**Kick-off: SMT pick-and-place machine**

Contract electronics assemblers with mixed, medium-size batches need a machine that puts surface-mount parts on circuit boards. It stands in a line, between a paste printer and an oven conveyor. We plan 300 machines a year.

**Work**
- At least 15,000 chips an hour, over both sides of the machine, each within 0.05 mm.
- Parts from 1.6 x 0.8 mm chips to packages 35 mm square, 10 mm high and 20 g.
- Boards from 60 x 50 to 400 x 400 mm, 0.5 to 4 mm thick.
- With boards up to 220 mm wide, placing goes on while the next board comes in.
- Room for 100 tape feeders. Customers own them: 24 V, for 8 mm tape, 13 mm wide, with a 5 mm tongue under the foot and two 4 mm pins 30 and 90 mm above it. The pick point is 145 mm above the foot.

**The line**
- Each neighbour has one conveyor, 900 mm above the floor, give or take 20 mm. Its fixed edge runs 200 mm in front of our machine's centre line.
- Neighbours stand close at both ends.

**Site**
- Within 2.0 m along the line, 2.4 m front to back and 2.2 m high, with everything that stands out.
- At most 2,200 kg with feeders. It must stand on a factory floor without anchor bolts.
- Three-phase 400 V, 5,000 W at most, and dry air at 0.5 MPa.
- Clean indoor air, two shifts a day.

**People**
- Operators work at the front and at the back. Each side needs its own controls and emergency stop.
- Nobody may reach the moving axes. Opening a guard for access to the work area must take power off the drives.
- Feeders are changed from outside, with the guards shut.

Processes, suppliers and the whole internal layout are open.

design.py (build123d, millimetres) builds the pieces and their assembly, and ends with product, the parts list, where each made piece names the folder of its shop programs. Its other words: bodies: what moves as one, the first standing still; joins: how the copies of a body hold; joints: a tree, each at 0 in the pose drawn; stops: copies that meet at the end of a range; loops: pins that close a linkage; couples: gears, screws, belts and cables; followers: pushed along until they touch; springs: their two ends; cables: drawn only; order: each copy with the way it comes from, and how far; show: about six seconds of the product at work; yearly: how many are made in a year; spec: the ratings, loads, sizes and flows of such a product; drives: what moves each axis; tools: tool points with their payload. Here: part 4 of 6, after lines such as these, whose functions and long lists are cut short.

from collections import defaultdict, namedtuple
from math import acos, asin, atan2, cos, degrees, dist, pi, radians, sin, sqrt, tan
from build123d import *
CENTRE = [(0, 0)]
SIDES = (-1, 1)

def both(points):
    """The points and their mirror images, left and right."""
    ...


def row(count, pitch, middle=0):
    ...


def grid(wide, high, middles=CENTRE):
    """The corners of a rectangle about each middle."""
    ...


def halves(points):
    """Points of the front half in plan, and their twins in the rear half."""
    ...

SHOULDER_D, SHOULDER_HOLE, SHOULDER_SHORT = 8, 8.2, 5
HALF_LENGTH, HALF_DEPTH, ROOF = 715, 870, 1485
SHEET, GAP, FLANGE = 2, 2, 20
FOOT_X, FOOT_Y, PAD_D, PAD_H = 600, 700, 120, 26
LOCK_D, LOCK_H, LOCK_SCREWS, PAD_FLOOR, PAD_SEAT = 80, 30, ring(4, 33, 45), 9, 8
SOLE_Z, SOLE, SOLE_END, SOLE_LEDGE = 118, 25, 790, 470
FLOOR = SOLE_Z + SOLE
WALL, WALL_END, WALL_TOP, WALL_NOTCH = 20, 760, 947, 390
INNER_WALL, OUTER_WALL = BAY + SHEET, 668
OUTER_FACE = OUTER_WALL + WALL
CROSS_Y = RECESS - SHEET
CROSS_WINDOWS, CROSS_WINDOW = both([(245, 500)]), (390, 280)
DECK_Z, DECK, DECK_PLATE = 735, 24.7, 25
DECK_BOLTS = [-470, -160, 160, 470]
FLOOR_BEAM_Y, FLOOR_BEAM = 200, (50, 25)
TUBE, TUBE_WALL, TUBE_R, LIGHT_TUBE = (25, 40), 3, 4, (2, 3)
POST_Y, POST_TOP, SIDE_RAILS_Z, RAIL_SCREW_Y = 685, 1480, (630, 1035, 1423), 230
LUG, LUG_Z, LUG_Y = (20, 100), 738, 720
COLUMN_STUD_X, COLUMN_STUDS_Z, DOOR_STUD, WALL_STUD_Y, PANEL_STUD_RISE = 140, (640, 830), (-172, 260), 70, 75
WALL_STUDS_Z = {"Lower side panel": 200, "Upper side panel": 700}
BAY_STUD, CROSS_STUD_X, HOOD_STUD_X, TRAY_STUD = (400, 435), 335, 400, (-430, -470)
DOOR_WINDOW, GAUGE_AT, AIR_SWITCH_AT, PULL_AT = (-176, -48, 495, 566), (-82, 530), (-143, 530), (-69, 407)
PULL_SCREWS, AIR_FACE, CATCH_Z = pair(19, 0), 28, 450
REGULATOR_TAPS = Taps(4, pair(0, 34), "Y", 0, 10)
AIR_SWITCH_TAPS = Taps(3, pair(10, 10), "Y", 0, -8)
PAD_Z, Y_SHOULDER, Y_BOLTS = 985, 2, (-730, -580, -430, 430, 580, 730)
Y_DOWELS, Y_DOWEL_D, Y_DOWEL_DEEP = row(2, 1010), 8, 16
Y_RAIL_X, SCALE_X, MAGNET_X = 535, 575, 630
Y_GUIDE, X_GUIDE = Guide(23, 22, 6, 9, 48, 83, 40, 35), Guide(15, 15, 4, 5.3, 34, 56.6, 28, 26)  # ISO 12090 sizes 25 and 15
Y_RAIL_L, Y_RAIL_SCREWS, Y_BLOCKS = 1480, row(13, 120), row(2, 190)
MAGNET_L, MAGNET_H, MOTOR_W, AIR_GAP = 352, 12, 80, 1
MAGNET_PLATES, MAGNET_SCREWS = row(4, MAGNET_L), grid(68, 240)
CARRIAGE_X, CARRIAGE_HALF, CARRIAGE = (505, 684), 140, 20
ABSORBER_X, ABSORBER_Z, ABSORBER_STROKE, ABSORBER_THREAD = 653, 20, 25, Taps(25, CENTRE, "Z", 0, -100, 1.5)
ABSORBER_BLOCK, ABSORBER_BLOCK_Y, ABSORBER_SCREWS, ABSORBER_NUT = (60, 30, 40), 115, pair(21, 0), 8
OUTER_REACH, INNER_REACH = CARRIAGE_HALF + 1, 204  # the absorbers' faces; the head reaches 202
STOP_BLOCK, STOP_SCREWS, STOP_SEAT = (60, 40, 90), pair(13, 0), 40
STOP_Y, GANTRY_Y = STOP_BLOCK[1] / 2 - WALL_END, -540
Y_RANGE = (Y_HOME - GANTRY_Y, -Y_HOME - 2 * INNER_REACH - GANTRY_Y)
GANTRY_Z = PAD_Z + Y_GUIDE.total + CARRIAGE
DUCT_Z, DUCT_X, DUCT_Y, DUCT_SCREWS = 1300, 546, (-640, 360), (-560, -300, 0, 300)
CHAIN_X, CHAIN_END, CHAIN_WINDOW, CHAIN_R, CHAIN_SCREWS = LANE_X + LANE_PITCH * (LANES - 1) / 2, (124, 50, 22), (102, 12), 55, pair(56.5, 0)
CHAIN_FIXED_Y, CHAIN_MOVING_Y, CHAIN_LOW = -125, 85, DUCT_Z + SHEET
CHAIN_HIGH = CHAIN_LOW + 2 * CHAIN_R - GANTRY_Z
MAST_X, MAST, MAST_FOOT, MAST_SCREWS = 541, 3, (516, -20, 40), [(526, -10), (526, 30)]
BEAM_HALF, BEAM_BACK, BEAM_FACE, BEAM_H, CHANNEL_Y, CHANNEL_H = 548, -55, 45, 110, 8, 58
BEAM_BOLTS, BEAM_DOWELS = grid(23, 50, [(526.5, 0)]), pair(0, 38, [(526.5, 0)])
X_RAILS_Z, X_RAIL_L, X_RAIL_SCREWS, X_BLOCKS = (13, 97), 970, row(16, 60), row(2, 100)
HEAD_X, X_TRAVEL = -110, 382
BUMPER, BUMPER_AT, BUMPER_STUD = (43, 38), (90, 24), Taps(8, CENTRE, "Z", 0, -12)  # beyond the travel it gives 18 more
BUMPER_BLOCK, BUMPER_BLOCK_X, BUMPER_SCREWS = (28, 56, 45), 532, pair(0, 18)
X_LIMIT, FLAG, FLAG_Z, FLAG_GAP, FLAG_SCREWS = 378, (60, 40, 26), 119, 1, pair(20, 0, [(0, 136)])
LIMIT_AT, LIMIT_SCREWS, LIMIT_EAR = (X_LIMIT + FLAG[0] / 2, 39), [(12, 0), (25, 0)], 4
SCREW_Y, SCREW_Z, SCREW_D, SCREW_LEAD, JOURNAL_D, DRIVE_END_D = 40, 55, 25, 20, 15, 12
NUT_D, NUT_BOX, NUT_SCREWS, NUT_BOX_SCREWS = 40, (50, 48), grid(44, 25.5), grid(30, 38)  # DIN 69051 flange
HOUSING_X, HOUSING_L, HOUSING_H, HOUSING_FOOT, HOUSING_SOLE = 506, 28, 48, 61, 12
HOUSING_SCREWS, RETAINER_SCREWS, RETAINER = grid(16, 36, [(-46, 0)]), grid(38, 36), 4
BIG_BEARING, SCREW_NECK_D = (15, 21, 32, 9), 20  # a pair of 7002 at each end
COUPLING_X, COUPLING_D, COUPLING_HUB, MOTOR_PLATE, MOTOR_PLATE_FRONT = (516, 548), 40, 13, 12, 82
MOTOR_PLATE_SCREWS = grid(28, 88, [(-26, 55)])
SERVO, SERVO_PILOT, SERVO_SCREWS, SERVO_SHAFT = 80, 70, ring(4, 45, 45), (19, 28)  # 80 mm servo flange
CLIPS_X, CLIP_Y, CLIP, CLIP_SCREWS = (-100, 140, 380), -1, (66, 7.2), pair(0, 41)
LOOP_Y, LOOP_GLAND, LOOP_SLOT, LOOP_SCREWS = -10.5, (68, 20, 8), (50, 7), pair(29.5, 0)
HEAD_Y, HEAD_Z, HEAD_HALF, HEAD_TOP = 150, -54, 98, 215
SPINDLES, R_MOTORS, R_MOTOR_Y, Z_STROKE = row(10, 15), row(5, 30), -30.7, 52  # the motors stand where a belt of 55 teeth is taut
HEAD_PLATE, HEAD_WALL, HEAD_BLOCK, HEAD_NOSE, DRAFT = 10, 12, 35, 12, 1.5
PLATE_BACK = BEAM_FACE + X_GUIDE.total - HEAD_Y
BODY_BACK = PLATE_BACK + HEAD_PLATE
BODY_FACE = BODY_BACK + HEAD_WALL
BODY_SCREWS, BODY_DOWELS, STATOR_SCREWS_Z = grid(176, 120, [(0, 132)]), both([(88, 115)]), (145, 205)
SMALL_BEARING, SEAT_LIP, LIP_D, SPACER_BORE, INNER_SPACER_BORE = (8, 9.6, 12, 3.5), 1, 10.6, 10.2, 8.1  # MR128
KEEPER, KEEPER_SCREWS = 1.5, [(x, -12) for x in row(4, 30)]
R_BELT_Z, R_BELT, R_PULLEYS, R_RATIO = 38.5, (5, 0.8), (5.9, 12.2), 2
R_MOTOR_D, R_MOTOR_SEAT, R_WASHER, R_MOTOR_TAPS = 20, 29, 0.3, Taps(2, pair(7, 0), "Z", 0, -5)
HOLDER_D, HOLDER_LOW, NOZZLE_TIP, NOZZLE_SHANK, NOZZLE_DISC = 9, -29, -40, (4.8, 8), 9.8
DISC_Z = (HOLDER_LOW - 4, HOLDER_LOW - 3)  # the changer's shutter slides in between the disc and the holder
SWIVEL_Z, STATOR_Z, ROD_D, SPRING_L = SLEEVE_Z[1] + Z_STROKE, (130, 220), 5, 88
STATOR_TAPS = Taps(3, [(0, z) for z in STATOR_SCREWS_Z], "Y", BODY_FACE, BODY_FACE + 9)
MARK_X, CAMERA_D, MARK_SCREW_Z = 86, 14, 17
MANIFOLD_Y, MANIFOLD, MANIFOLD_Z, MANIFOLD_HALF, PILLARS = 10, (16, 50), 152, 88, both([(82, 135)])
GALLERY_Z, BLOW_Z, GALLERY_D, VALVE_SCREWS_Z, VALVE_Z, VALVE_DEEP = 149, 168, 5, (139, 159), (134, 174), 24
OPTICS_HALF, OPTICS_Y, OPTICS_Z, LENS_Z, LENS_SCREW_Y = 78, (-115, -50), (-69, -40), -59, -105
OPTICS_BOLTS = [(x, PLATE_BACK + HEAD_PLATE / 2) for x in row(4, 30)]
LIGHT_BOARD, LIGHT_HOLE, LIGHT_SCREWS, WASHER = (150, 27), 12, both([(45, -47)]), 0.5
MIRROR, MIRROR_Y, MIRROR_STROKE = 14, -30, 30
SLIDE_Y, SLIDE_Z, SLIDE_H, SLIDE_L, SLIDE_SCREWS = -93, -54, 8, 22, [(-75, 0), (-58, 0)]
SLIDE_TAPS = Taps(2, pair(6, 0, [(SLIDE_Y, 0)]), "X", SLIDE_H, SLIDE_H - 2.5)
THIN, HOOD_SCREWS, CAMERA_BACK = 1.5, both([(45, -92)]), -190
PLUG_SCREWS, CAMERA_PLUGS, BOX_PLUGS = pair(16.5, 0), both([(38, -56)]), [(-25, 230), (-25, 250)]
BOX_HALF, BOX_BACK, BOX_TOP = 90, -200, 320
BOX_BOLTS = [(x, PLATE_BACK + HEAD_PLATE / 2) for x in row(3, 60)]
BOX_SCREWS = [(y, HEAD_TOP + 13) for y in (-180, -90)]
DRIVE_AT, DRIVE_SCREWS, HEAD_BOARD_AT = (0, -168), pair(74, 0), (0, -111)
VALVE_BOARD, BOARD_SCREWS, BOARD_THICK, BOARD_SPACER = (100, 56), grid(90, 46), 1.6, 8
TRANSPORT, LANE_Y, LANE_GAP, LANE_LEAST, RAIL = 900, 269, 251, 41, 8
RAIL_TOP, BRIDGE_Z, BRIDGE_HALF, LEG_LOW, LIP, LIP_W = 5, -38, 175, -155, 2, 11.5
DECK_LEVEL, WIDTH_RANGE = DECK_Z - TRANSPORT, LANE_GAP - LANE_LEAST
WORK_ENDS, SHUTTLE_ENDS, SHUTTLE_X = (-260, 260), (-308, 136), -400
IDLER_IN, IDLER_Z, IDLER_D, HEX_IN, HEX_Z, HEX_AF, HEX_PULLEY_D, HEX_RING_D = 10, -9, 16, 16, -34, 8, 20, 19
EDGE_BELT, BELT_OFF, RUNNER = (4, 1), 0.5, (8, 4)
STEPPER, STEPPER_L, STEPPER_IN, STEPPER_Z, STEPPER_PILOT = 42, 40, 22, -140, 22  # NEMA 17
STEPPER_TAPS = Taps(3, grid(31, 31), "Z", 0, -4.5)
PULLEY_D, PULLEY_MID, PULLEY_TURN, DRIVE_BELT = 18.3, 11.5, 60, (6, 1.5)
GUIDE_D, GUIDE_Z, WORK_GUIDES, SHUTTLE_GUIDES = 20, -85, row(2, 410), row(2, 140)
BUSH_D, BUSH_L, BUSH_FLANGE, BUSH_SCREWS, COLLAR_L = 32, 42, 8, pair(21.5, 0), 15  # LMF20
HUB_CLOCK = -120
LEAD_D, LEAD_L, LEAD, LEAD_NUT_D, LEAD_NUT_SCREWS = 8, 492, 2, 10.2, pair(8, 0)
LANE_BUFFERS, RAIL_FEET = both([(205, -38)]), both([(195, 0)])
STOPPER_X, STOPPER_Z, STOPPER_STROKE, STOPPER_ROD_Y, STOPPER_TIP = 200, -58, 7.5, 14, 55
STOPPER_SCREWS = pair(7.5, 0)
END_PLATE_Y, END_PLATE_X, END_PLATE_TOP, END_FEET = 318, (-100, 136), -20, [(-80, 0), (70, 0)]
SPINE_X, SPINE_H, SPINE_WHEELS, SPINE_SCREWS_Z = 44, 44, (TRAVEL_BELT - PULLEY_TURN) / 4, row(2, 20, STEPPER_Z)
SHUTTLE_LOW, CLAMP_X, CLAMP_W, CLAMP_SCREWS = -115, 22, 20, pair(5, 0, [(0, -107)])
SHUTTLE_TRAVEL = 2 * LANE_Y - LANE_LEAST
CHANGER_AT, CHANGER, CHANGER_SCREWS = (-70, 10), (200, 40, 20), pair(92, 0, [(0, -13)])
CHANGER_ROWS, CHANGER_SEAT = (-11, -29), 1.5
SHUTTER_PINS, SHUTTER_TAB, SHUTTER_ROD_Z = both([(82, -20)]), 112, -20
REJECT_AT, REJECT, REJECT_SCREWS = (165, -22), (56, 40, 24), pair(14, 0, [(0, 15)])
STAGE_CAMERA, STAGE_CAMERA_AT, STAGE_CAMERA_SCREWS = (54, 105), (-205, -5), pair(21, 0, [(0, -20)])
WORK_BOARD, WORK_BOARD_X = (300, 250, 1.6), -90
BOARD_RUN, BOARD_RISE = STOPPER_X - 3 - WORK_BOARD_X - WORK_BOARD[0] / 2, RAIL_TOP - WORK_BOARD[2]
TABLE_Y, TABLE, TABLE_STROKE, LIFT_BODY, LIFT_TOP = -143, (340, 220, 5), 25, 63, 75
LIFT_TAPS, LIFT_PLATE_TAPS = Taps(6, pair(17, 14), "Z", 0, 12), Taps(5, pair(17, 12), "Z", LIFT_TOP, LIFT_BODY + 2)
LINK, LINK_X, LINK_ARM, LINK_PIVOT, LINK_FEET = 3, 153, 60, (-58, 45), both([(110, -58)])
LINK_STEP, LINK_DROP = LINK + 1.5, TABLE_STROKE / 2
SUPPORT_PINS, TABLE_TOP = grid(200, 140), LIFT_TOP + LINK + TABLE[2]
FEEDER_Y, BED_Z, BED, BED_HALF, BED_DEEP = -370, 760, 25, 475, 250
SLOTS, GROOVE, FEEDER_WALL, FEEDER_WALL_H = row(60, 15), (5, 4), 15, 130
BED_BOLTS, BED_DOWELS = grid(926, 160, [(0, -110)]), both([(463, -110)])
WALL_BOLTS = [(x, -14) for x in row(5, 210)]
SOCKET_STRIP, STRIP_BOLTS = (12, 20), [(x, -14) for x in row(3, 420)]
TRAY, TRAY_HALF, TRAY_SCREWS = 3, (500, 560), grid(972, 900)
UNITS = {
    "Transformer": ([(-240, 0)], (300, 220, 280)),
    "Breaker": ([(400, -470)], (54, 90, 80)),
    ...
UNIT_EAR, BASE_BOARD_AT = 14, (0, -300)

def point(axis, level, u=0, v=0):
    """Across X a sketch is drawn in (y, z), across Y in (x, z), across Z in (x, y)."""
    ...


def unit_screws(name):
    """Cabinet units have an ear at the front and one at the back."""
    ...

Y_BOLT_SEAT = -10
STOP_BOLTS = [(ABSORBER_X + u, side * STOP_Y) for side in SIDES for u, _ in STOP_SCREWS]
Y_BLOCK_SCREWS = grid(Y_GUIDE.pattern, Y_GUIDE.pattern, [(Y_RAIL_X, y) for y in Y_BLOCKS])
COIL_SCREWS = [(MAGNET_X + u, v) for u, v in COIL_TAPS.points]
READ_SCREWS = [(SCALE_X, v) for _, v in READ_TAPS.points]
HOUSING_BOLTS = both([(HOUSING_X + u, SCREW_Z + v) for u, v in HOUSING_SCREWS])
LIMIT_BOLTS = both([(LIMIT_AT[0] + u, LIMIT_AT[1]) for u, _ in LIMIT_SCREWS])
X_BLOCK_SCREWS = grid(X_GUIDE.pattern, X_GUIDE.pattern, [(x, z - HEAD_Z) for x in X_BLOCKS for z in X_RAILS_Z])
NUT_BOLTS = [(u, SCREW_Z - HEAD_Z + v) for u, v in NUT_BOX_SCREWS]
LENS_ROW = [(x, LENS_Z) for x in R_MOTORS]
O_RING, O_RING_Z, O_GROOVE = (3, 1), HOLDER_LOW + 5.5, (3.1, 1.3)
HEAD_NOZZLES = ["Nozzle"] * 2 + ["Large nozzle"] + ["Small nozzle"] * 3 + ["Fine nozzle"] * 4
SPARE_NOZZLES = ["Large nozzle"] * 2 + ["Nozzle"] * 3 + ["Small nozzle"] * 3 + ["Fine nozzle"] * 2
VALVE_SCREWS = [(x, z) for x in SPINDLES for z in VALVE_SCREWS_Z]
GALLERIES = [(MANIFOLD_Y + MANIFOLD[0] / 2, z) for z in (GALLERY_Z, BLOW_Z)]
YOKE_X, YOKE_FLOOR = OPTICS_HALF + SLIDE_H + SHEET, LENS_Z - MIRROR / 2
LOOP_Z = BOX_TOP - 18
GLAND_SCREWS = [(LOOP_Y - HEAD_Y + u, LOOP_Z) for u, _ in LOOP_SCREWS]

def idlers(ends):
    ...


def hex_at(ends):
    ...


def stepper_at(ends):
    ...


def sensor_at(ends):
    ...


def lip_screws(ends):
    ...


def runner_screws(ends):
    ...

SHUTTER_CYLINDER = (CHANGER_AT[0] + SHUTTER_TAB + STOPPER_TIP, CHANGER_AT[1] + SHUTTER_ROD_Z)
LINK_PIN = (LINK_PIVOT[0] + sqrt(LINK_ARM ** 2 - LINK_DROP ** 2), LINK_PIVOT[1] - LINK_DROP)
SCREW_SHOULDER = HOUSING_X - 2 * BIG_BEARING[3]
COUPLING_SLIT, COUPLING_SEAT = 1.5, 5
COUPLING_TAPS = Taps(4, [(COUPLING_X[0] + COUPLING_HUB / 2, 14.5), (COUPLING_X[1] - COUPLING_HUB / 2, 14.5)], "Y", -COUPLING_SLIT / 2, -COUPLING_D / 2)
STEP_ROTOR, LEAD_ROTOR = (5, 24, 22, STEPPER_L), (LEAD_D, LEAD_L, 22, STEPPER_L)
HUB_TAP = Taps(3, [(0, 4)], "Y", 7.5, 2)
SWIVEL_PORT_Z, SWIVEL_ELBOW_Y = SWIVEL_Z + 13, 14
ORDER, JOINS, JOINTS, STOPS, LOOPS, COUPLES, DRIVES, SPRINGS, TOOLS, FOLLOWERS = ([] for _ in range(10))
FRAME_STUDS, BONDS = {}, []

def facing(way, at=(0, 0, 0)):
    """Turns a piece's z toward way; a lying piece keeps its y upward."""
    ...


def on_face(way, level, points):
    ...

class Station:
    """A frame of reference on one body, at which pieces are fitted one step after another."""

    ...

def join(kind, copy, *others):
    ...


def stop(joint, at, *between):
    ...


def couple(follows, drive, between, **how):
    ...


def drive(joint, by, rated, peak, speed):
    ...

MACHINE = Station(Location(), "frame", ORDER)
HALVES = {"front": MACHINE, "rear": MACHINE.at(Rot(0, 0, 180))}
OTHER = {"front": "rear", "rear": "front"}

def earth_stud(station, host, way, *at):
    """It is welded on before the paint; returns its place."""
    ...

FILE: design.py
def fit_frame_studs(name, half, wall, cross):
    x, sill = OUTER_WALL + WALL / 2, CROSS_WINDOWS[0][1] - CROSS_WINDOW[1] / 2
    for z in COLUMN_STUDS_Z:
        FRAME_STUDS[name, 1, z] = earth_stud(half, wall, "-Y", x, -WALL_END, z)
    for z in COLUMN_STUDS_Z + (DOOR_STUD[1],) * (name == "rear"):
        FRAME_STUDS[OTHER[name], -1, z] = earth_stud(half, wall, "+Y", x, WALL_END, z)
    for piece, z in WALL_STUDS_Z.items():
        FRAME_STUDS[name, piece] = earth_stud(half, wall, "+X", OUTER_FACE, WALL_STUD_Y, z)
    for key, side in (("Bay panel", 1), ("supply", -1))[:1 + (name == "front")]:
        FRAME_STUDS[name, key] = earth_stud(half, cross, "+Z", side * CROSS_STUD_X, WALL / 2 - CROSS_Y, sill)


def fit_base():
    front, rear = HALVES.values()
    soles = [front.put("Sole plate", "+Z", 0, Pos(0, 0, SOLE_Z))]
    beams = front.many("Floor beam", "-X", 40, [Pos(0, y, SOLE_Z + SOLE / 2) for y in row(2, 2 * FLOOR_BEAM_Y)])
    soles.append(rear.put("Sole plate", "+X", 40, Pos(0, 0, SOLE_Z)))
    crosses = [half.put("Cross wall", "+Z", 40, Pos(0, -CROSS_Y, 0)) for half in HALVES.values()]
    for (name, half), sole, cross in zip(HALVES.items(), soles, crosses):
        inner, outer = [half.put("Side wall", "+X", 250, Pos(x, 0, 0)) for x in (INNER_WALL, OUTER_WALL)]
        join("weld", sole, *beams, *crosses, inner, outer)
        join("weld", inner, *crosses)
        join("weld", outer, *half.many("Cover lug", "+X", 40, [Pos(OUTER_FACE + LUG[0] / 2, y, LUG_Z) for y in (LUG_Y, SHEET - HALF_DEPTH)]))
        x = OUTER_FACE + TUBE[0] / 2
        posts = half.many("Cover post", "+X", 40, [Pos(x, y, 0) for y in row(2, 2 * POST_Y)])
        join("weld", outer, *posts)
        for rail in half.many("Cover rail", "+X", 40, [Pos(x, 0, z) for z in SIDE_RAILS_Z]):
            join("weld", rail, *posts)
        fit_frame_studs(name, half, outer, cross)
    for number, (x, y) in enumerate(grid(2 * FOOT_X, 2 * FOOT_Y), 1):
        foot = MACHINE.at(x, y, 0).aside()
        foot.put("Foot stud", "+Z", 0, Pos(0, 0, PAD_H))
        foot.put("Foot pad", "-Z", 20)
        foot.screws("Cap screw M8x25", "-Z", PAD_FLOOR, CENTRE)
        foot.put("Foot lock nut", "+Z", 100, Pos(0, 0, SOLE_Z))
        foot.screws("Cap screw M5x16", "-Z", SOLE_Z - 16, LOCK_SCREWS)
        MACHINE.bring(foot, f"foot {number}", "-Z", 70)


def fit_valve_board(station, floor):
    station.many("Board spacer", "+Z", 20, on_face("+Z", floor, BOARD_SCREWS))
    station.put("Valve board", "+Z", 40, Pos(0, 0, floor + BOARD_SPACER))
    station.screws("Cap screw M3x6", "+Z", floor + BOARD_SPACER + BOARD_THICK, BOARD_SCREWS)


def fit_electrics():
    """Returns the deck, which closes them in."""
    shelf = MACHINE.at(0, 0, FLOOR)
    bench = shelf.aside()
    FRAME_STUDS["front", "tray"] = earth_stud(bench, bench.put("Electrics tray", "+Z", 0), "+Z", *TRAY_STUD, TRAY)
    shelf.bring(bench, "electrics tray", "+Z", 1400)
    shelf.screws("Cap screw M5x12", "+Z", TRAY, TRAY_SCREWS)
    for name, (places, _) in UNITS.items():
        shelf.many(name, "+Z", 1400, on_face("+Z", TRAY, places))
        shelf.screws("Cap screw M5x8", "+Z", TRAY + 2, [(x + u, y + v) for x, y in places for u, v in unit_screws(name)])
    fit_valve_board(shelf.at(*BASE_BOARD_AT, 0), TRAY)
    deck = MACHINE.put("Deck", "+Z", 800, Pos(0, 0, DECK_Z))
    MACHINE.screws("Cap screw M10x30", "+Z", DECK_Z - 10.5, halves([(x, WALL / 2 - CROSS_Y) for x in DECK_BOLTS]))
    return deck


def fit_table(name, half):
    deck = half.at(0, TABLE_Y, DECK_Z)
    bench = deck.aside()
    table = bench.joint(f"{name} table", "slide", "+Z", (0, TABLE_STROKE))
    yoke = bench.at(Pos(0, *LINK_PIVOT) * Rot(-degrees(asin(LINK_DROP / LINK_ARM)), 0, 0)).joint(f"{name} level yoke", "hinge", "+X")
    cylinder = bench.unit(["Lift cylinder", ("Lift ram", table.body)], "+Z", 0)
    table.put("Table carrier", "+Z", 80)
    yoke.put("Level yoke", "-Y", 120)
    for side, inward in ((-1, "+X"), (1, "-X")):
        yoke.screws("Shoulder screw 8x5", inward, side * (LINK_X + LINK_STEP - LINK - SHOULDER_SHORT), [(LINK_ARM, 0)])
    bench.put("Yoke bracket", "-Z", 100)
    for side, outward in ((-1, "-X"), (1, "+X")):
        yoke.screws("Shoulder screw 8x5", outward, side * (LINK_X + LINK_STEP + SHOULDER_SHORT), CENTRE)
    deck.bring(bench, f"{name} lift", "+Z", 150)
    deck.screws_under_deck("Cap screw M6x35", LIFT_TAPS.points, 200)
    deck.screws("Cap screw M5x12", "+Z", LINK, LINK_FEET)
    top, middle = deck.on(table.body), (WORK_BOARD_X + BOARD_RUN) * (1 if name == "front" else -1)
    plate = top.put("Support table", "+Z", 60, Pos(0, 0, LIFT_TOP + LINK))
    top.screws("Button screw M5x16", "+Z", TABLE_TOP, LIFT_PLATE_TAPS.points)
    pins = top.many("Support pin", "+Z", 30, on_face("+Z", TABLE_TOP, [(middle + x, y) for x, y in SUPPORT_PINS]))
    join("magnet", plate, *pins)
    top.loop(yoke.body, "+X", (LINK_X, *LINK_PIN), type="slot", along=deck.way("+Y"))
    stop(table.body, 0, *cylinder)
    stop(table.body, TABLE_STROKE, *cylinder)
    drive(table.body, cylinder, 245, 245, 150)


def dress_rail(rail, plate, name, kind, ends, sign, hex_joint, slides=None):
    """Pulleys, belt and lip of a rail whose inner face is y = 0 and looks toward sign."""
    way, body = "+Y" if sign > 0 else "-Y", hex_joint
    if slides:
        body = rail.on(hex_joint).joint(f"{name} pulley", "slide", "+Y", slides, point("Y", 0, *hex_at(ends))).body
        rail.on(body).loop(rail.body, "+Y", point("Y", -sign * RAIL / 2, *hex_at(ends)))
    race, pulley = rail.unit(["Pulley bearing", ("Belt pulley", body)], way, 20, facing(way, point("Y", 0, *hex_at(ends))))
    join("press", race, plate)
    rail.put(f"{kind} runner", way, 20, Pos(0, 0 if sign > 0 else -RUNNER[1], 0))
    rail.screws("Button screw M3x10", way, sign * RUNNER[1], runner_screws(ends))
    wheels = {}
    for number, (x, z) in enumerate(idlers(ends), 1):
        idler = rail.joint(f"{name} idler {number}", "hinge", "+Y", at=(x, sign * (BELT_OFF + EDGE_BELT[0] / 2), z)).body
        wheels[idler] = rail.unit(["Idler stud", ("Idler wheel", idler)], way, 15, facing(way, (x, 0, z)))[1]
    band = rail.wind(f"{kind} belt", Pos(0, sign * (BELT_OFF + EDGE_BELT[0] / 2), 0))
    for idler, wheel in wheels.items():
        couple(idler, hex_joint, (wheel, pulley), belt=band)
    rail.put(f"{kind} lip", "+Z", 15, Pos(sum(ends) / 2, 0, RAIL_TOP) * Rot(0, 0, 90 - 90 * sign))
    rail.screws("Button screw M3x8", "+Z", RAIL_TOP + LIP, [(x, -sign * RAIL / 2) for x in lip_screws(ends)])


def fit_bushings(rail, way, level, guides):
    places = [(x, GUIDE_Z) for x in guides]
    sign = int(way[0] + "1")
    bushes = rail.many("Ball bushing", way, 45, on_face(way, level, places))
    rail.screws("Cap screw M5x10", way, level + sign * (BUSH_FLANGE - 5.1), [(x + u, z) for x, z in places for u, _ in BUSH_SCREWS])
    return bushes


def fit_stepper(station, pieces, way, level, place, joint):
    """A stepper whose shaft points toward way, through the plate at level."""
    back = {"+": "-", "-": "+"}[way[0]] + way[1]
    motor = station.unit([pieces[0], (pieces[1], joint)], back, 30 if pieces[0] == "Stepper" else LEAD_L + 10, facing(way, point(way[1], level, *place)))
    station.screws("Cap screw M3x12", way, level + int(way[0] + "1") * RAIL, [(place[0] + u, place[1] + v) for u, v in STEPPER_TAPS.points])
    return motor


def fit_pulley(station, piece, way, level, place):
    pulley = station.put(piece, way, 20, facing(way, point(way[1], level, *place)))
    tip = HEX_AF / 2 if piece == "Shaft pulley" else STEP_ROTOR[0] / 2
    station.at(facing(way, point(way[1], level, *place))).screws("Set screw M3x4", "+Y", tip + 4, HUB_TAP.points)
    return pulley


def fit_hex_bearing(station, plate, way, level, place, joint, clock=0):
    race, _ = station.unit(["Shaft bearing", ("Hex hub", joint)], way, 20, facing(way, point("Y", level, *place)) * Rot(0, 0, clock))
    join("press", race, plate)


def lock_hub(station, way, level, place, clock=0):
    station.at(facing(way, point("Y", level, *place)) * Rot(0, 0, clock)).screws("Set screw M3x4", "+Y", HEX_AF / 2 + 4, HUB_TAP.points)


def fit_belt_drive(station, joint, ends, face, motor, motor_joint):
    """Pulleys and belt outside the plate whose outer face is y = face."""
    wheel = fit_pulley(station.on(joint), "Shaft pulley", "-Y", face, hex_at(ends))
    pinion = fit_pulley(station.on(motor_joint), "Motor pulley", "-Y", face, stepper_at(ends))
    couple(motor_joint, joint, (pinion, wheel), belt=station.wind("Drive belt", Pos(ends[1], face - PULLEY_MID, 0)))
    drive(joint, motor, 0.35, 0.45, 2900)


def fit_guides(bench, guides, face, shaft, from_above=False):
    """Collars at both plates keep each shaft in place; returns the front and the rear ones."""
    places = [(x, GUIDE_Z) for x in guides]
    collars = [bench.many("Shaft collar", "+Z" if from_above else way, 120, on_face(way, level, places)) for way, level in (("+Y", -face), ("-Y", face))]
    bench.many(shaft, "-Y", 2 * face + 30, [Pos(x, 0, z) for x, z in places])
    bench.screws("Set screw M6x6", "+Z", GUIDE_Z + GUIDE_D / 2 + 6, [(x, side * (face - COLLAR_L / 2)) for x in guides for side in SIDES])
    return collars


def fit_small_cylinder(station, name, way, travel):
    rod = station.joint(name, "slide", "+Z", (0, STOPPER_STROKE), (0, STOPPER_ROD_Y, 0))
    cylinder = station.unit(["Small cylinder", ("Small cylinder rod", name)], way, travel)
    stop(name, 0, *cylinder)
    stop(name, STOPPER_STROKE, *cylinder)
    drive(name, cylinder, 39, 39, 200)
    return rod


def fit_nozzle(station, kind, label, way):
    """Returns the nozzle and its O-ring."""
    bench = station.aside()
    pieces = bench.put(kind, "+Z", 0), bench.put("Nozzle O-ring", "+Z", 10, Pos(0, 0, O_RING_Z))
    station.bring(bench, label, way, 15)
    return pieces

def fit_changer(name, rail):
    """On the outer face of a lane's fixed rail. One row of pockets holds spare nozzles, the other takes those of the head."""
    changer = rail.at(CHANGER_AT[0], -RAIL, CHANGER_AT[1])
    block = changer.put("Nozzle changer", "-Y", 30)
    changer.screws("Cap screw M4x40", "-Y", 6 - CHANGER[1], CHANGER_SCREWS)
    mount = Plane((SHUTTER_CYLINDER[0], -RAIL, SHUTTER_CYLINDER[1]), (0, 0, -1), (-1, 0, 0)).location
    bench = rail.aside()
    shutter = bench.at(CHANGER_AT[0], -RAIL, CHANGER_AT[1]).on(fit_small_cylinder(bench.at(mount), f"{name} shutter", "+Y", 0).body)
    shutter.put("Changer shutter", "-X", 20)
    shutter.screws("Button screw M3x6", "-X", SHUTTER_TAB - THIN, [(-STOPPER_ROD_Y, SHUTTER_ROD_Z)])
    rail.bring(bench, f"{name} shutter", "+Z", 40)
    rail.at(mount).screws("Cap screw M3x30", "+Y", 22, STOPPER_SCREWS)
    changer.many("Shutter pin", "+Z", 15, on_face("+Z", THIN + 0.2, SHUTTER_PINS))
    for n, (x, kind) in enumerate(zip(SPINDLES, SPARE_NOZZLES), 1):
        join("rests", fit_nozzle(changer.at(x, CHANGER_ROWS[0], -DISC_Z[0] - CHANGER_SEAT), kind, f"{name} spare nozzle {n}", "+Z")[0], block)
    camera = rail.at(STAGE_CAMERA_AT[0], -RAIL, STAGE_CAMERA_AT[1])
    camera.put("Stage camera", "-Y", 20)
    camera.screws("Cap screw M4x60", "-Y", -STAGE_CAMERA[0], STAGE_CAMERA_SCREWS)
    box = rail.at(REJECT_AT[0], -RAIL - REJECT[1] / 2, REJECT_AT[1])
    box.put("Reject box", "-Y", 20)
    box.screws("Button screw M4x8", "-Y", REJECT[1] / 2 - 1, REJECT_SCREWS)


def fit_lanes():
    bench = MACHINE.at(0, 0, TRANSPORT).aside()
    lanes = {name: Station(half.place * Pos(0, 0, TRANSPORT), "frame", bench.steps) for name, half in HALVES.items()}
    hex_place, motor_place = hex_at(WORK_ENDS), stepper_at(WORK_ENDS)
    far_place, lead_place = (-hex_place[0], HEX_Z), (-motor_place[0], STEPPER_Z)
    kept = {}
    for name, lane in lanes.items():
        shaft = lane.joint(f"{name} lane belts", "hinge", "+Y", at=point("Y", -LANE_Y, *hex_place)).body
        motor_joint = lane.joint(f"{name} lane motor", "hinge", "+Y", at=point("Y", -LANE_Y, *motor_place)).body
        width = lane.joint(f"{name} lane width", "slide", "+Y", (-WIDTH_RANGE, WIDTH_RANGE), (0, LANE_GAP - LANE_Y, GUIDE_Z), after={f"{OTHER[name]} lane width": -WIDTH_RANGE}).body
        fixed = lane.at(0, -LANE_Y, 0).aside()
        plate = fixed.put("Fixed rail", "+Z", 0)
        dress_rail(fixed, plate, f"{name} fixed rail", "Lane", WORK_ENDS, 1, shaft)
        fit_hex_bearing(fixed, plate, "+Y", 0, far_place, f"{OTHER[name]} lane belts", HUB_CLOCK)
        fixed.put("Board sensor", "+Y", 20, facing("+Y", point("Y", 0, *sensor_at(WORK_ENDS))))
        motor = fit_stepper(fixed, ("Stepper", "Stepper rotor"), "-Y", 0, motor_place, motor_joint)
        lane.bring(fixed, f"{name} fixed rail", "-Y", 60)
        moving = lane.at(0, LANE_GAP - LANE_Y, 0).on(width).aside()
        plate = moving.put("Moving rail", "+Z", 0, Pos(0, RAIL, 0))
        dress_rail(moving, plate, f"{name} moving rail", "Lane", WORK_ENDS, -1, shaft, (-WIDTH_RANGE, WIDTH_RANGE))
        bushes = fit_bushings(moving, "+Y", RAIL, WORK_GUIDES)
        nut = moving.put("Lead nut", "+Y", 20, facing("+Y", point("Y", RAIL, *lead_place)))
        moving.screws("Cap screw M3x10", "+Y", RAIL + 3.5, [(lead_place[0] + u, STEPPER_Z) for u, _ in LEAD_NUT_SCREWS])
        buffers = moving.many("Buffer", "+Y", 20, on_face("+Y", RAIL, LANE_BUFFERS))
        lane.bring(moving, f"{name} moving rail", "+Z", 200)
        kept[name] = (shaft, motor, motor_joint, width, bushes, nut, buffers)
    collars = dict(zip(HALVES, fit_guides(bench, WORK_GUIDES, LANE_Y, "Lane guide shaft")))
    for name, lane in lanes.items():
        shaft, motor, motor_joint, width, bushes, nut, buffers = kept[name]
        lane.on(shaft).put("Lane hex shaft", "-Y", 2 * LANE_Y + 50, facing("+Y", point("Y", 0, *hex_place)))
        lock_hub(lane.on(shaft), "-Y", LANE_Y, hex_place, HUB_CLOCK)
        fit_belt_drive(lane, shaft, WORK_ENDS, -LANE_Y - RAIL, motor, motor_joint)
        screw = lane.joint(f"{name} width screw", "hinge", "+Y", at=point("Y", -LANE_Y, *lead_place)).body
        stepper = fit_stepper(lane, ("Width stepper", "Lead screw"), "+Y", -LANE_Y - RAIL, lead_place, screw)
        couple(screw, width, (stepper[1], nut), ratio=-360 / LEAD, unit=True)
        drive(width, stepper, 120, 200, 30)
        stop(width, -WIDTH_RANGE, bushes[0 if name == "front" else 1], collars[name][0])
        stop(width, WIDTH_RANGE, buffers[0], kept[OTHER[name]][-1][1])
        downstream = lane.at(STOPPER_X if name == "front" else -STOPPER_X, -LANE_Y, STOPPER_Z)
        fit_small_cylinder(downstream, f"{name} stopper", "+Y", 30)
        downstream.screws("Cap screw M3x30", "+Y", 22, STOPPER_SCREWS)
        fit_changer(name, lane.at(0, -LANE_Y, 0))
    MACHINE.bring(bench, "work lanes", "+Z", 250)
    MACHINE.screws_under_deck("Cap screw M5x35", halves([(x, -LANE_Y - RAIL / 2) for x, _ in RAIL_FEET]))


def fit_shuttle(name, half):
    """The outlet shuttle is the inlet one turned round, so it stands at the rear lane."""
    bench = half.at(SHUTTLE_X, 0, TRANSPORT).aside()
    hex_place, motor_place = hex_at(SHUTTLE_ENDS), stepper_at(SHUTTLE_ENDS)
    shaft = bench.joint(f"{name} belts", "hinge", "+Y", at=point("Y", -END_PLATE_Y, *hex_place)).body
    motor_joint = bench.joint(f"{name} belt motor", "hinge", "+Y", at=point("Y", -END_PLATE_Y, *motor_place)).body
    far_range = (-WIDTH_RANGE, SHUTTLE_TRAVEL - WIDTH_RANGE)
    rails = {1: bench.joint(f"{name} shuttle", "slide", "+Y", (0, SHUTTLE_TRAVEL), (0, -LANE_Y, GUIDE_Z), after={f"{name} far rail": far_range[1]}).body,
             -1: bench.joint(f"{name} far rail", "slide", "+Y", far_range, (0, LANE_GAP - LANE_Y, GUIDE_Z)).body}
    near = bench.put("End plate", "+Z", 0, Pos(0, -END_PLATE_Y, 0))
    fit_hex_bearing(bench, near, "+Y", -END_PLATE_Y, hex_place, shaft)
    motor = fit_stepper(bench, ("Stepper", "Stepper rotor"), "-Y", -END_PLATE_Y, motor_place, motor_joint)
    kept = {}
    for sign, joint in rails.items():
        spine = bench.at(Rot(0, 0, 90 - 90 * sign) * Pos(-SPINE_X, 0, STEPPER_Z)).aside()
        spine.put("Shuttle spine", "+Z", 0)
        rotor_joint = spine.joint(f"{joint} motor", "hinge", "+X", at=(0, -SPINE_WHEELS, 0)).body
        idler_joint = spine.joint(f"{joint} idler", "hinge", "+X", at=(RAIL + PULLEY_MID, SPINE_WHEELS, 0)).body
        stepper = fit_stepper(spine, ("Stepper", "Stepper rotor"), "+X", 0, (-SPINE_WHEELS, 0), rotor_joint)
        pulley = fit_pulley(spine.on(rotor_joint), "Motor pulley", "+X", RAIL, (-SPINE_WHEELS, 0))
        wheel = spine.unit(["Return stud", ("Return wheel", idler_joint)], "+X", 20, facing("+X", (RAIL, SPINE_WHEELS, 0)))[1]
        bench.bring(spine, f"{joint} spine", "+Y", 30)
        kept[sign] = [rotor_joint, idler_joint, stepper, pulley, wheel]
    far = bench.aside()
    fit_hex_bearing(far, far.put("End plate", "+Z", 0, Pos(0, END_PLATE_Y + RAIL, 0)), "-Y", END_PLATE_Y, hex_place, shaft)
    bench.bring(far, f"{name} far plate", "+Y", 30)
    for way, sign in (("-Y", -1), ("+Y", 1)):
        bench.screws("Cap screw M4x16", way, sign * (END_PLATE_Y + RAIL), both([(SPINE_X - RAIL / 2, z) for z in SPINE_SCREWS_Z]))
    for sign, joint in rails.items():
        inner, outer = ("+Y", "-Y")[::sign]
        rail = bench.at(0, -LANE_Y if sign > 0 else LANE_GAP - LANE_Y, 0).on(joint).aside()
        plate = rail.put("Shuttle rail", "+Z", 0, Pos(0, 0 if sign > 0 else RAIL, 0))
        dress_rail(rail, plate, f"{joint} edge", "Shuttle", SHUTTLE_ENDS, sign, shaft, (0, SHUTTLE_TRAVEL) if sign > 0 else far_range)
        bushes = fit_bushings(rail, inner, 0, SHUTTLE_GUIDES)
        clamp = rail.put("Belt clamp", inner, 20, Rot(0, 0, 90 - 90 * sign) * Pos(-CLAMP_X, 0, 0))
        rail.screws("Cap screw M4x16", outer, -sign * RAIL, [(u - sign * CLAMP_X, z) for u, z in CLAMP_SCREWS])
        if sign > 0:
            rail.put("Board sensor", inner, 20, facing(inner, point("Y", 0, *sensor_at(SHUTTLE_ENDS))))
        bench.bring(rail, f"{joint} rail", "+Z", 150)
        kept[sign] += [plate, bushes, clamp]
    collars = dict(zip(rails, fit_guides(bench, SHUTTLE_GUIDES, END_PLATE_Y, "Shuttle guide shaft", from_above=True)))
    bench.on(shaft).put("Shuttle hex shaft", "-Y", 2 * END_PLATE_Y + 50, facing("+Y", point("Y", 0, *hex_place)))
    lock_hub(bench.on(shaft), "+Y", -END_PLATE_Y, hex_place)
    fit_belt_drive(bench, shaft, SHUTTLE_ENDS, -END_PLATE_Y - RAIL, motor, motor_joint)
    for sign, joint in rails.items():
        rotor_joint, idler_joint, stepper, pulley, wheel, plate, bushes, clamp = kept[sign]
        band = bench.wind("Travel belt", Pos(sign * (RAIL + PULLEY_MID - SPINE_X), 0, STEPPER_Z))
        couple(rotor_joint, joint, (pulley, clamp), belt=band, ratio=-sign * 360 / PULLEY_TURN)
        couple(idler_joint, rotor_joint, (wheel, pulley), belt=band)
        drive(joint, stepper, 36, 47, 500)
        stop(joint, 0 if sign > 0 else far_range[1], bushes[0], collars[sign][0])
        stop(joint, SHUTTLE_TRAVEL if sign > 0 else far_range[0], clamp, kept[-sign][5])
    half.bring(bench, f"{name} shuttle", "-X", 500)
    half.screws_under_deck("Cap screw M5x35", [(SHUTTLE_X + x, side * (END_PLATE_Y + RAIL / 2)) for x, _ in END_FEET for side in SIDES])


def fit_track(half):
    """Returns its two stop blocks and a magnet plate."""
    track = half.at(0, 0, PAD_Z)
    beam = track.put("Y beam", "+Z", 60)
    track.screws("Cap screw M8x45", "+Z", Y_BOLT_SEAT, [(x + WALL / 2, y) for x in (INNER_WALL, OUTER_WALL) for y in Y_BOLTS])
    join("press", beam, *track.many("Dowel 8x40", "+Z", 60, on_face("+Z", WALL_TOP - PAD_Z - Y_DOWEL_DEEP, [(INNER_WALL + WALL / 2, y) for y in Y_DOWELS])))
    track.put("Y rail", "+Z", 40, Pos(Y_RAIL_X, 0, 0) * Rot(0, 0, 90))
    track.screws("Cap screw M6x25", "+Z", Y_GUIDE.high - Y_GUIDE.sink, [(Y_RAIL_X, y) for y in Y_RAIL_SCREWS])
    for name, sign in (("front", 1), ("rear", -1)):
        gantry = f"{name if half is MACHINE else OTHER[name]} Y"
        for y in Y_BLOCKS[::-1]:
            track.on(gantry).put("Y block", "-Y" if sign > 0 else "+Y", 330, Pos(Y_RAIL_X, sign * (GANTRY_Y + y), 0) * Rot(0, 0, 90))
    magnets = [track.put("Magnet plate", "+Z", 30, Pos(MAGNET_X, y, 0)) for y in MAGNET_PLATES]
    track.screws("Button screw M5x16", "+Z", MAGNET_H / 2, [(MAGNET_X + u, y + v) for y in MAGNET_PLATES for u, v in MAGNET_SCREWS])
    join("glue", beam, track.put("Tape scale", "+Z", 30, Pos(SCALE_X, 0, 0)))
    blocks = track.many("Stop block", "+Z", 30, [Pos(ABSORBER_X, sign * STOP_Y, 0) for sign in (1, -1)])
    track.screws("Cap screw M8x55", "+Z", STOP_SEAT, STOP_BOLTS)
    return blocks, magnets[0]


def fit_duct(name, half):
    gantry = half.at(0, GANTRY_Y, GANTRY_Z).on(f"{name} Y")
    half.put("Cable duct", "-X", 40)
    half.screws("Button screw M5x10", "-X", OUTER_FACE - SHEET, [(y, SIDE_RAILS_Z[2]) for y in DUCT_SCREWS])
    fit_chain_end(half.at(CHAIN_X, CHAIN_FIXED_Y, CHAIN_LOW))
    gantry.put("Chain mast", "+Z", 20)
    gantry.screws("Button screw M5x12", "+Z", BEAM_H + MAST, MAST_SCREWS)
    fit_chain_end(gantry.at(CHAIN_X, CHAIN_MOVING_Y, CHAIN_HIGH))


def fit_chain_end(station):
    station.put("Chain end", "+Z", 10)
    station.screws("Cap screw M4x25", "+Z", CHAIN_END[2], CHAIN_SCREWS)


def fit_bearing(station, kind, inner_body, way, place, shaft, housing):
    outer, inner = station.unit([f"{kind} outer ring", (f"{kind} inner ring", inner_body)], way, 50, place)
    join("press", outer, housing)
    if shaft:
        join("press", inner, shaft)
    return inner


def fit_ball_screw(name, beam, carriage):
    """Built on the bench with its nut housing and both bearing housings."""
    bench = beam.at(0, SCREW_Y, SCREW_Z).aside()
    spindle = bench.joint(f"{name} X screw", "hinge", "+X", at=(SCREW_SHOULDER, 0, 0))
    screw, nut = bench.step([spindle.copy("Ball screw"), bench.on(carriage).copy("Ball nut", Pos(HEAD_X, 0, 0))], "+Z", 0)
    box = bench.at(HEAD_X, 0, 0).on(carriage)
    box.put("Nut housing", "+X", 700)
    box.screws("Cap screw M5x20", "-X", -NUT_BOX[0] / 2 - 10, NUT_SCREWS)
    for end in (bench, bench.at(Rot(0, 180, 0))):
        housing = end.put("Bearing housing", "+X", 100, Pos(HOUSING_X, 0, 0))
        for x in (SCREW_SHOULDER, SCREW_SHOULDER + BIG_BEARING[3]):
            fit_bearing(end, "Thrust bearing", spindle.body, "+X", facing("+X", (x, 0, 0)), screw, housing)
        end.put("Bearing retainer", "+X", 40, Pos(HOUSING_X, 0, 0))
        end.screws("Button screw M4x12", "+X", HOUSING_X + RETAINER, RETAINER_SCREWS)
        end.on(spindle.body).put("Bearing lock nut", "+X", 40)
    spindle.put("Screw key", "-Z", 10)
    beam.bring(bench, f"{name} ball screw", "+Y", 90)
    beam.screws("Cap screw M5x20", "+Y", CHANNEL_Y + HOUSING_SOLE, HOUSING_BOLTS)
    couple(spindle.body, carriage, (screw, nut), ratio=-360 / SCREW_LEAD, unit=True)
    return beam.at(0, SCREW_Y, SCREW_Z).on(spindle.body)


def fit_absorber(gantry, label, side, way, piece):
    """In a block on a carriage, looking toward way; returns the absorber and its rod, or the striker."""
    sign = int(way[0] + "1")
    place = gantry.at(side * ABSORBER_X, sign * ABSORBER_BLOCK_Y, 0)
    bench = place.aside()
    bench.put("Absorber block", "+Z", 0)
    face = bench.at(facing(way, (0, sign * ((INNER_REACH if sign > 0 else OUTER_REACH) - ABSORBER_BLOCK_Y), ABSORBER_Z)))
    rod = [("Absorber rod", face.joint(label, "slide", "+Z", (-ABSORBER_STROKE, 0)).body)] if piece == "Absorber" else []
    pieces = face.unit([piece, *rod], "+Z", 110)
    bench.put("Absorber nut", way, 110, facing(way, (0, sign * ABSORBER_BLOCK[1] / 2, ABSORBER_Z)))
    place.bring(bench, label, "+Z", 60)
    place.screws("Cap screw M8x55", "+Z", ABSORBER_BLOCK[2], ABSORBER_SCREWS)
    if rod:
        stop(label, 0, *pieces)
        stop(label, -ABSORBER_STROKE, *pieces)
    return pieces


def fit_bumper(gantry, label, side, inward):
    place = gantry.at(side * BUMPER_BLOCK_X, BUMPER_AT[0], 0)
    bench = place.aside()
    bench.put("Bumper block", "+Z", 0)
    bumper = bench.put("Rail buffer", inward, 20, facing(inward, (-side * BUMPER_BLOCK[0] / 2, 0, BUMPER_AT[1])))
    place.bring(bench, label, "+Z", 120)
    place.screws("Cap screw M10x60", "+Z", BUMPER_BLOCK[2], BUMPER_SCREWS)
    return bumper


def fit_gantry(name, half, blocks, magnet):
    """blocks: the stop blocks on its left and right. Returns the absorber and the striker that face the other gantry."""
    other = OTHER[name]
    berth = half.at(0, GANTRY_Y, GANTRY_Z)
    gantry = berth.joint(f"{name} Y", "slide", "+Y", Y_RANGE, (Y_RAIL_X, 0, -CARRIAGE - 25), after={f"{other} Y": Y_RANGE[0]})
    beam = gantry.aside()
    carriage = beam.joint(f"{name} X", "slide", "+X", [side * X_TRAVEL - HEAD_X for side in SIDES], (HEAD_X, BEAM_FACE + 10, SCREW_Z))
    extrusion = beam.put("X beam", "+Z", 0)
    beam.many("X rail", "+Y", 30, on_face("+Y", BEAM_FACE, [(0, z) for z in X_RAILS_Z]))
    beam.screws("Cap screw M4x20", "+Y", BEAM_FACE + X_GUIDE.high - X_GUIDE.sink, [(x, z) for x in X_RAIL_SCREWS for z in X_RAILS_Z])
    spindle = fit_ball_screw(name, beam, carriage.body)
    for z in X_RAILS_Z[::-1]:
        for x in X_BLOCKS[::-1]:
            carriage.put("X block", "-X", 480, facing("+Y", (HEAD_X + x, BEAM_FACE, z)))
    beam.many("Limit sensor", "+Z", 20, [Pos(x, y, BEAM_H) * Rot(0, 0, 180 * (x < 0)) for x, y in both([LIMIT_AT])])
    beam.screws("Button screw M3x10", "+Z", BEAM_H + LIMIT_EAR, LIMIT_BOLTS)
    beam.many("Cable clip", "+Z", 20, [Pos(x, CLIP_Y, BEAM_H) for x in CLIPS_X])
    beam.screws("Button screw M4x8", "+Z", BEAM_H + 1, [(x, CLIP_Y + v) for x in CLIPS_X for _, v in CLIP_SCREWS])
    join("press", extrusion, *beam.many("Dowel 6x20", "-Z", 20, on_face("+Z", -9, both(BEAM_DOWELS))))
    coils = []
    for end in (beam, beam.at(Rot(0, 0, 180))):
        end.put("Y carriage", "-Z", 30)
        end.screws("Cap screw M6x25", "-Z", 6.5 - CARRIAGE, BEAM_BOLTS)
        coils.append(end.put("Y coil", "-Z", 20, Pos(MAGNET_X, 0, -CARRIAGE)))
        end.screws("Cap screw M5x20", "+Z", -5.5, COIL_SCREWS)
        end.put("Read head", "-Z", 20, Pos(SCALE_X, 0, -CARRIAGE))
        end.screws("Cap screw M3x22", "+Z", -3.5, READ_SCREWS)
    plate = fit_head(name, carriage.at(HEAD_X, HEAD_Y, HEAD_Z))
    carriage.put("Limit flag", "-Y", 20, Pos(HEAD_X, 0, 0))
    carriage.at(HEAD_X, 0, 0).screws("Button screw M4x10", "-Y", BEAM_FACE + X_GUIDE.total - SHEET, FLAG_SCREWS)
    berth.bring(beam, f"{name} gantry", "+Z", 560)
    gantry.screws("Cap screw M6x20", "+Z", -6.5, halves(Y_BLOCK_SCREWS))
    for side, label, inward, block in zip(SIDES, ("left", "right"), ("+X", "-X"), blocks):
        absorber, rod = fit_absorber(gantry, f"{name} {label} absorber", side, "-Y", "Absorber")
        FOLLOWERS.append({"joint": f"{name} {label} absorber", "between": [rod, block], "toward": 1})
        stop(gantry.body, Y_RANGE[0], absorber, block)
        bumper = fit_bumper(gantry, f"{name} {label} bumper", side, inward)
        stop(carriage.body, side * X_TRAVEL - HEAD_X, plate, bumper)
    inner = fit_absorber(gantry, f"{name} inner absorber", 1, "+Y", "Absorber") + fit_absorber(gantry, f"{name} striker", -1, "+Y", "Striker")
    axis = gantry.at(0, SCREW_Y, SCREW_Z).on(spindle.body)
    axis.put("Coupling", "+X", 50)
    gantry.put("Motor plate", "+X", 40, Pos(BEAM_HALF, 0, 0))
    gantry.screws("Cap screw M6x25", "+X", BEAM_HALF + MOTOR_PLATE, MOTOR_PLATE_SCREWS)
    bench = gantry.at(0, SCREW_Y, SCREW_Z).aside()
    servo = bench.unit(["X servo", ("X servo rotor", spindle.body)], "+X", 0, facing("-X", (BEAM_HALF + MOTOR_PLATE, 0, 0)))
    bench.on(spindle.body).put("Servo key", "-Z", 10)
    gantry.bring(bench, f"{name} X servo", "+X", 50)
    gantry.screws("Cap screw M6x20", "+X", BEAM_HALF + MOTOR_PLATE + 10, [(SCREW_Y + u, SCREW_Z + v) for u, v in SERVO_SCREWS])
    axis.screws("Cap screw M4x16", "+Y", COUPLING_SEAT, COUPLING_TAPS.points)
    drive(gantry.body, (magnet, coils[0]), 900, 1800, 2000)  # both coils together
    drive(carriage.body, servo, 680, 2000, 2000)
    return inner


def fit_spindles(name, head, body):
    """Ten spindles; each pair is turned by one servo."""
    numbers, rings = range(1, len(SPINDLES) + 1), {}
    for n, x in zip(numbers, SPINDLES):
        at = head.at(x, 0, 0)
        turning = at.joint(f"{name} R{n}", "hinge", "+Z", (-180, 180), (0, 0, HEAD_BLOCK / 2))
        turning.joint(f"{name} Z{n}", "slide", "+Z", (-Z_STROKE, 0), (0, 0, HEAD_BLOCK / 2))
        at.joint(f"{name} Z{n} rod", "slide", "+Z", (-Z_STROKE, 0), (0, 0, STATOR_Z[0])).loop(f"{name} Z{n}", "+Z", (0, 0, SWIVEL_PORT_Z))
        upper = fit_bearing(at, "Spindle bearing", turning.body, "-Z", Pos(0, 0, HEAD_BLOCK - SEAT_LIP - SMALL_BEARING[3]), None, body)
        at.put("Bearing spacer", "-Z", 40, Pos(0, 0, SMALL_BEARING[3]))
        turning.put("Inner spacer", "-Z", 40, Pos(0, 0, SMALL_BEARING[3]))
        rings[n] = upper, fit_bearing(at, "Spindle bearing", turning.body, "-Z", Location(), None, body)
    head.put("Bearing keeper", "-Z", 15)
    head.screws("Cap screw M3x8", "-Z", -KEEPER, KEEPER_SCREWS)
    splines, pulleys = {}, {}
    for n, x in zip(numbers, SPINDLES):
        at = head.at(x, 0, 0).on(f"{name} R{n}")
        splines[n] = at.unit(["Spline sleeve", ("Spline shaft", f"{name} Z{n}")], "-Z", 125)
        join("press", splines[n][0], *rings[n])
        pulleys[n] = at.put("Spindle pulley", "+Z", 80)
        join("glue", pulleys[n], splines[n][0])  # thread locker
    for n, x in zip(numbers[::2], R_MOTORS):
        at = head.at(x, R_MOTOR_Y, 0)
        shaft = at.joint(f"{name} R{n} motor", "hinge", "+Z", at=(0, 0, R_MOTOR_SEAT))
        servo = at.unit(["R servo", ("R servo rotor", shaft.body)], "-Z", 60, Pos(0, 0, R_MOTOR_SEAT))
        at.many("Motor washer", "+Z", 10, on_face("+Z", HEAD_BLOCK, R_MOTOR_TAPS.points))
        at.screws("Cap screw M2x10", "+Z", HEAD_BLOCK + R_WASHER, R_MOTOR_TAPS.points)
        pinion = shaft.put("R motor pulley", "+Z", 15)
        band = head.wind("R belt", Pos(x, 0, R_BELT_Z + R_BELT[0] / 2))
        join("glue", pinion, servo[1])  # retaining compound
        couple(shaft.body, f"{name} R{n}", (pinion, pulleys[n]), belt=band, ratio=R_RATIO)
        couple(f"{name} R{n + 1}", f"{name} R{n}", (pulleys[n + 1], pulleys[n]), belt=band)
        drive(f"{name} R{n}", servo, 0.04, 0.12, 1800)
    for n, x in zip(numbers, SPINDLES):
        at = head.at(x, 0, 0)
        shaft, rod = at.on(f"{name} Z{n}"), at.on(f"{name} Z{n} rod")
        swivel = shaft.unit(["Swivel rotor", ("Swivel housing", rod.body)], "+Z", 20)
        motor = at.unit(["Z stator", ("Z rod", rod.body)], "+Z", 110)
        at.screws("Cap screw M3x16", "-Y", BODY_BACK + 3.5, STATOR_TAPS.points)
        spring = at.put("Lift spring", "+Z", 105, Pos(0, 0, STATOR_Z[1]))
        rod.put("Spring nut", "+Z", 15, Pos(0, 0, STATOR_Z[1] + SPRING_L))
        bench = shaft.aside()
        holder, clip = bench.put("Nozzle holder", "+Z", 0), bench.put("Nozzle clip", "-Y", 12)
        shaft.bring(bench, f"{name} holder {n}", "-Z", 20)
        nozzle, seal = fit_nozzle(shaft, HEAD_NOZZLES[n - 1], f"{name} nozzle {n}", "-Z")
        join("press", seal, holder)
        join("snap", clip, holder, nozzle)
        SPRINGS.append({"copy": spring, "from": [at.body, at.spot(0, 0, STATOR_Z[1])], "to": [rod.body, at.spot(0, 0, STATOR_Z[1] + SPRING_L)]})
        stop(shaft.body, 0, holder, splines[n][0])
        stop(shaft.body, -Z_STROKE, swivel[0], splines[n][0])
        drive(shaft.body, motor, 8, 24, 1500)
        TOOLS.append({"on": holder, "at": at.spot(0, 0, NOZZLE_TIP), "payload_kg": 0.02})  # with the large nozzle, which every holder takes


def fit_optics(name, head):
    bench = head.aside()
    mirror = bench.joint(f"{name} mirror", "slide", "+Y", (0, MIRROR_STROKE), (0, SLIDE_Y, SLIDE_Z))
    bench.put("Camera block", "+Z", 0)
    bench.many("Part camera", "-Y", 75, [Pos(x, OPTICS_Y[0], z) for x, z in LENS_ROW])
    bench.screws("Set screw M3x10", "+Z", LENS_Z + CAMERA_D / 2 + 10, [(x, LENS_SCREW_Y) for x in R_MOTORS])
    bench.many("Board washer", "+Y", 10, on_face("+Y", OPTICS_Y[1], LIGHT_SCREWS))
    bench.put("Light board", "+Y", 15, facing("+Y", (0, OPTICS_Y[1] + WASHER, LENS_Z)))
    bench.screws("Cap screw M3x8", "+Y", OPTICS_Y[1] + WASHER + BOARD_THICK, LIGHT_SCREWS)
    sides = [bench.at(Pos(0, 0, SLIDE_Z) * Rot(0, angle, 0) * Pos(OPTICS_HALF, 0, 0)) for angle in (0, 180)]
    units = [side.unit([base, (slide, mirror.body)], "+X", 20) for side, base, slide in zip(sides, ("Mirror stage", "Mirror rail"), ("Stage table", "Mirror block"))]
    for side in sides:
        side.screws("Cap screw M2x8", "+X", 2.6, SLIDE_SCREWS)
    yoke = mirror.put("Mirror yoke", "+Y", 80)
    for side in sides:
        side.on(mirror.body).screws("Cap screw M2x4", "+X", SLIDE_H + SHEET, SLIDE_TAPS.points)
    join("glue", yoke, mirror.put("Prism", "+Z", 30, Pos(0, MIRROR_Y, YOKE_FLOOR)))
    bench.put("Camera cover", "+Z", 40)
    bench.screws("Button screw M3x8", "+Z", OPTICS_Z[1] + THIN, HOOD_SCREWS)
    fit_plugs(bench, CAMERA_PLUGS, CAMERA_BACK)
    head.bring(bench, f"{name} optics", "-Z", 40)
    head.screws("Cap screw M4x30", "-Z", OPTICS_Z[0] + 8, OPTICS_BOLTS)
    stop(mirror.body, 0, *units[0])
    stop(mirror.body, MIRROR_STROKE, *units[0])
    drive(mirror.body, units[0], 5, 15, 1000)


def fit_plugs(station, places, face):
    station.many("Plug", "-Y", 15, [Pos(x, face, z) for x, z in places])
    station.screws("Button screw M3x6", "-Y", face - 1, [(x + u, z) for x, z in places for u, _ in PLUG_SCREWS])


def fit_head(name, head):
    """Returns the plate, whose edges meet the bumpers."""
    plate = head.put("Head plate", "+Y", 40)
    head.screws("Cap screw M4x10", "+Y", BODY_BACK - 4.5, X_BLOCK_SCREWS)
    head.screws("Cap screw M5x16", "+Y", BODY_BACK - 5.5, NUT_BOLTS)
    join("press", plate, *head.many("Dowel 5x20", "+Y", 20, on_face("+Y", PLATE_BACK + 1, BODY_DOWELS)))
    fit_optics(name, head)
    bench = head.aside()
    body = bench.put("Head body", "+Z", 0)
    fit_spindles(name, bench, body)
    bench.many("Mark camera", "-Z", 80, on_face("+Z", 0, both([(MARK_X, 0)])))
    bench.screws("Set screw M4x5", "+Y", CAMERA_D / 2 + 5, both([(MARK_X, MARK_SCREW_Z)]))
    front = MANIFOLD_Y + MANIFOLD[0]
    bench.many("Manifold pillar", "+Y", 80, on_face("+Y", BODY_FACE, PILLARS))
    manifold = bench.put("Manifold", "+Y", 20)
    bench.screws("Cap screw M4x25", "+Y", front, PILLARS)
    for piece, gallery in zip(("Hose fitting", "Blow valve"), GALLERIES):
        bench.put(piece, "-X", 15, facing("-X", (-MANIFOLD_HALF, *gallery)))
    join("glue", manifold, *bench.screws("Set screw M6x6", "+X", MANIFOLD_HALF, GALLERIES))  # thread sealant
    bench.many("Vacuum valve", "+Y", 20, [Pos(x, front, 0) for x in SPINDLES])
    bench.screws("Cap screw M2x30", "+Y", front + VALVE_DEEP, VALVE_SCREWS)
    head.bring(bench, f"{name} head", "+Y", 130)
    head.screws("Cap screw M5x20", "+Y", BODY_FACE, BODY_SCREWS)
    head.put("Head shelf", "+Z", 30)
    head.screws("Cap screw M4x10", "+Z", HEAD_TOP + SHEET, BOX_BOLTS)
    head.put("Head drive", "+Z", 40, Pos(*DRIVE_AT, HEAD_TOP + SHEET))
    head.screws("Button screw M4x6", "+Z", HEAD_TOP + SHEET + 2, [(DRIVE_AT[0] + u, DRIVE_AT[1]) for u, _ in DRIVE_SCREWS])
    fit_valve_board(head.at(*HEAD_BOARD_AT, 0), HEAD_TOP + SHEET)
    head.put("Head cover", "+Z", 110)
    for side, way in ((-1, "-X"), (1, "+X")):
        head.screws("Button screw M3x6", way, side * BOX_HALF, BOX_SCREWS)
    fit_plugs(head, BOX_PLUGS, BOX_BACK)
    head.put("Loop gland", "-X", 15, Pos(-BOX_HALF, LOOP_Y - HEAD_Y, LOOP_Z))
    head.screws("Button screw M3x12", "-X", -BOX_HALF - LOOP_GLAND[2], GLAND_SCREWS)
    return plate


def fit_feeder_base(name, half, deck):
    """Returns the bed."""
    base = half.at(0, FEEDER_Y, BED_Z)
    bench = base.aside()
    bed = bench.put("Feeder bed", "+Z", 0)
    bench.put("Feeder wall", "+Y", 20)
    bench.screws("Cap screw M6x20", "+Y", FEEDER_WALL - 6.5, WALL_BOLTS)
    bench.put("Socket strip", "-Y", 20, Pos(0, -BED_DEEP, 0))
    bench.screws("Cap screw M4x16", "-Y", 4.5 - BED_DEEP - SOCKET_STRIP[0], STRIP_BOLTS)
    base.bring(bench, f"{name} feeder base", "+Z", 300)
    join("press", deck, *base.many("Dowel 6x20", "+Z", 40, on_face("+Z", -BED - 10, BED_DOWELS)))
    base.screws("Cap screw M8x30", "+Z", -8.5, BED_BOLTS)
    return bed


def fit_panel_fitting(station, pieces, front, back, places):
    """Pushed through from the front, with a ring nut behind."""
    for piece, (x, z) in zip(pieces, places):
        station.unit(piece if isinstance(piece, list) else [piece], "-Y", 50, Pos(x, front, z))
        station.put("Ring nut", "+Y", 45, Pos(x, back, z))


def fit_air_service(column):
    column.put("Air regulator", "+Y", 300, Pos(GAUGE_AT[0], AIR_FACE + SHEET, GAUGE_AT[1]))
    column.screws("Button screw M4x10", "-Y", AIR_FACE, [(GAUGE_AT[0], GAUGE_AT[1] + v) for _, v in REGULATOR_TAPS.points])
    column.unit(["Gauge case", "Gauge dial"], "-Y", 60, Pos(GAUGE_AT[0], AIR_FACE, GAUGE_AT[1]))
    column.put("Pressure switch", "-Y", 60, Pos(AIR_SWITCH_AT[0], AIR_FACE, AIR_SWITCH_AT[1]))
    column.screws("Button screw M3x8", "+Y", AIR_FACE + SHEET, [(AIR_SWITCH_AT[0] + u, AIR_SWITCH_AT[1] + v) for u, v in AIR_SWITCH_TAPS.points])
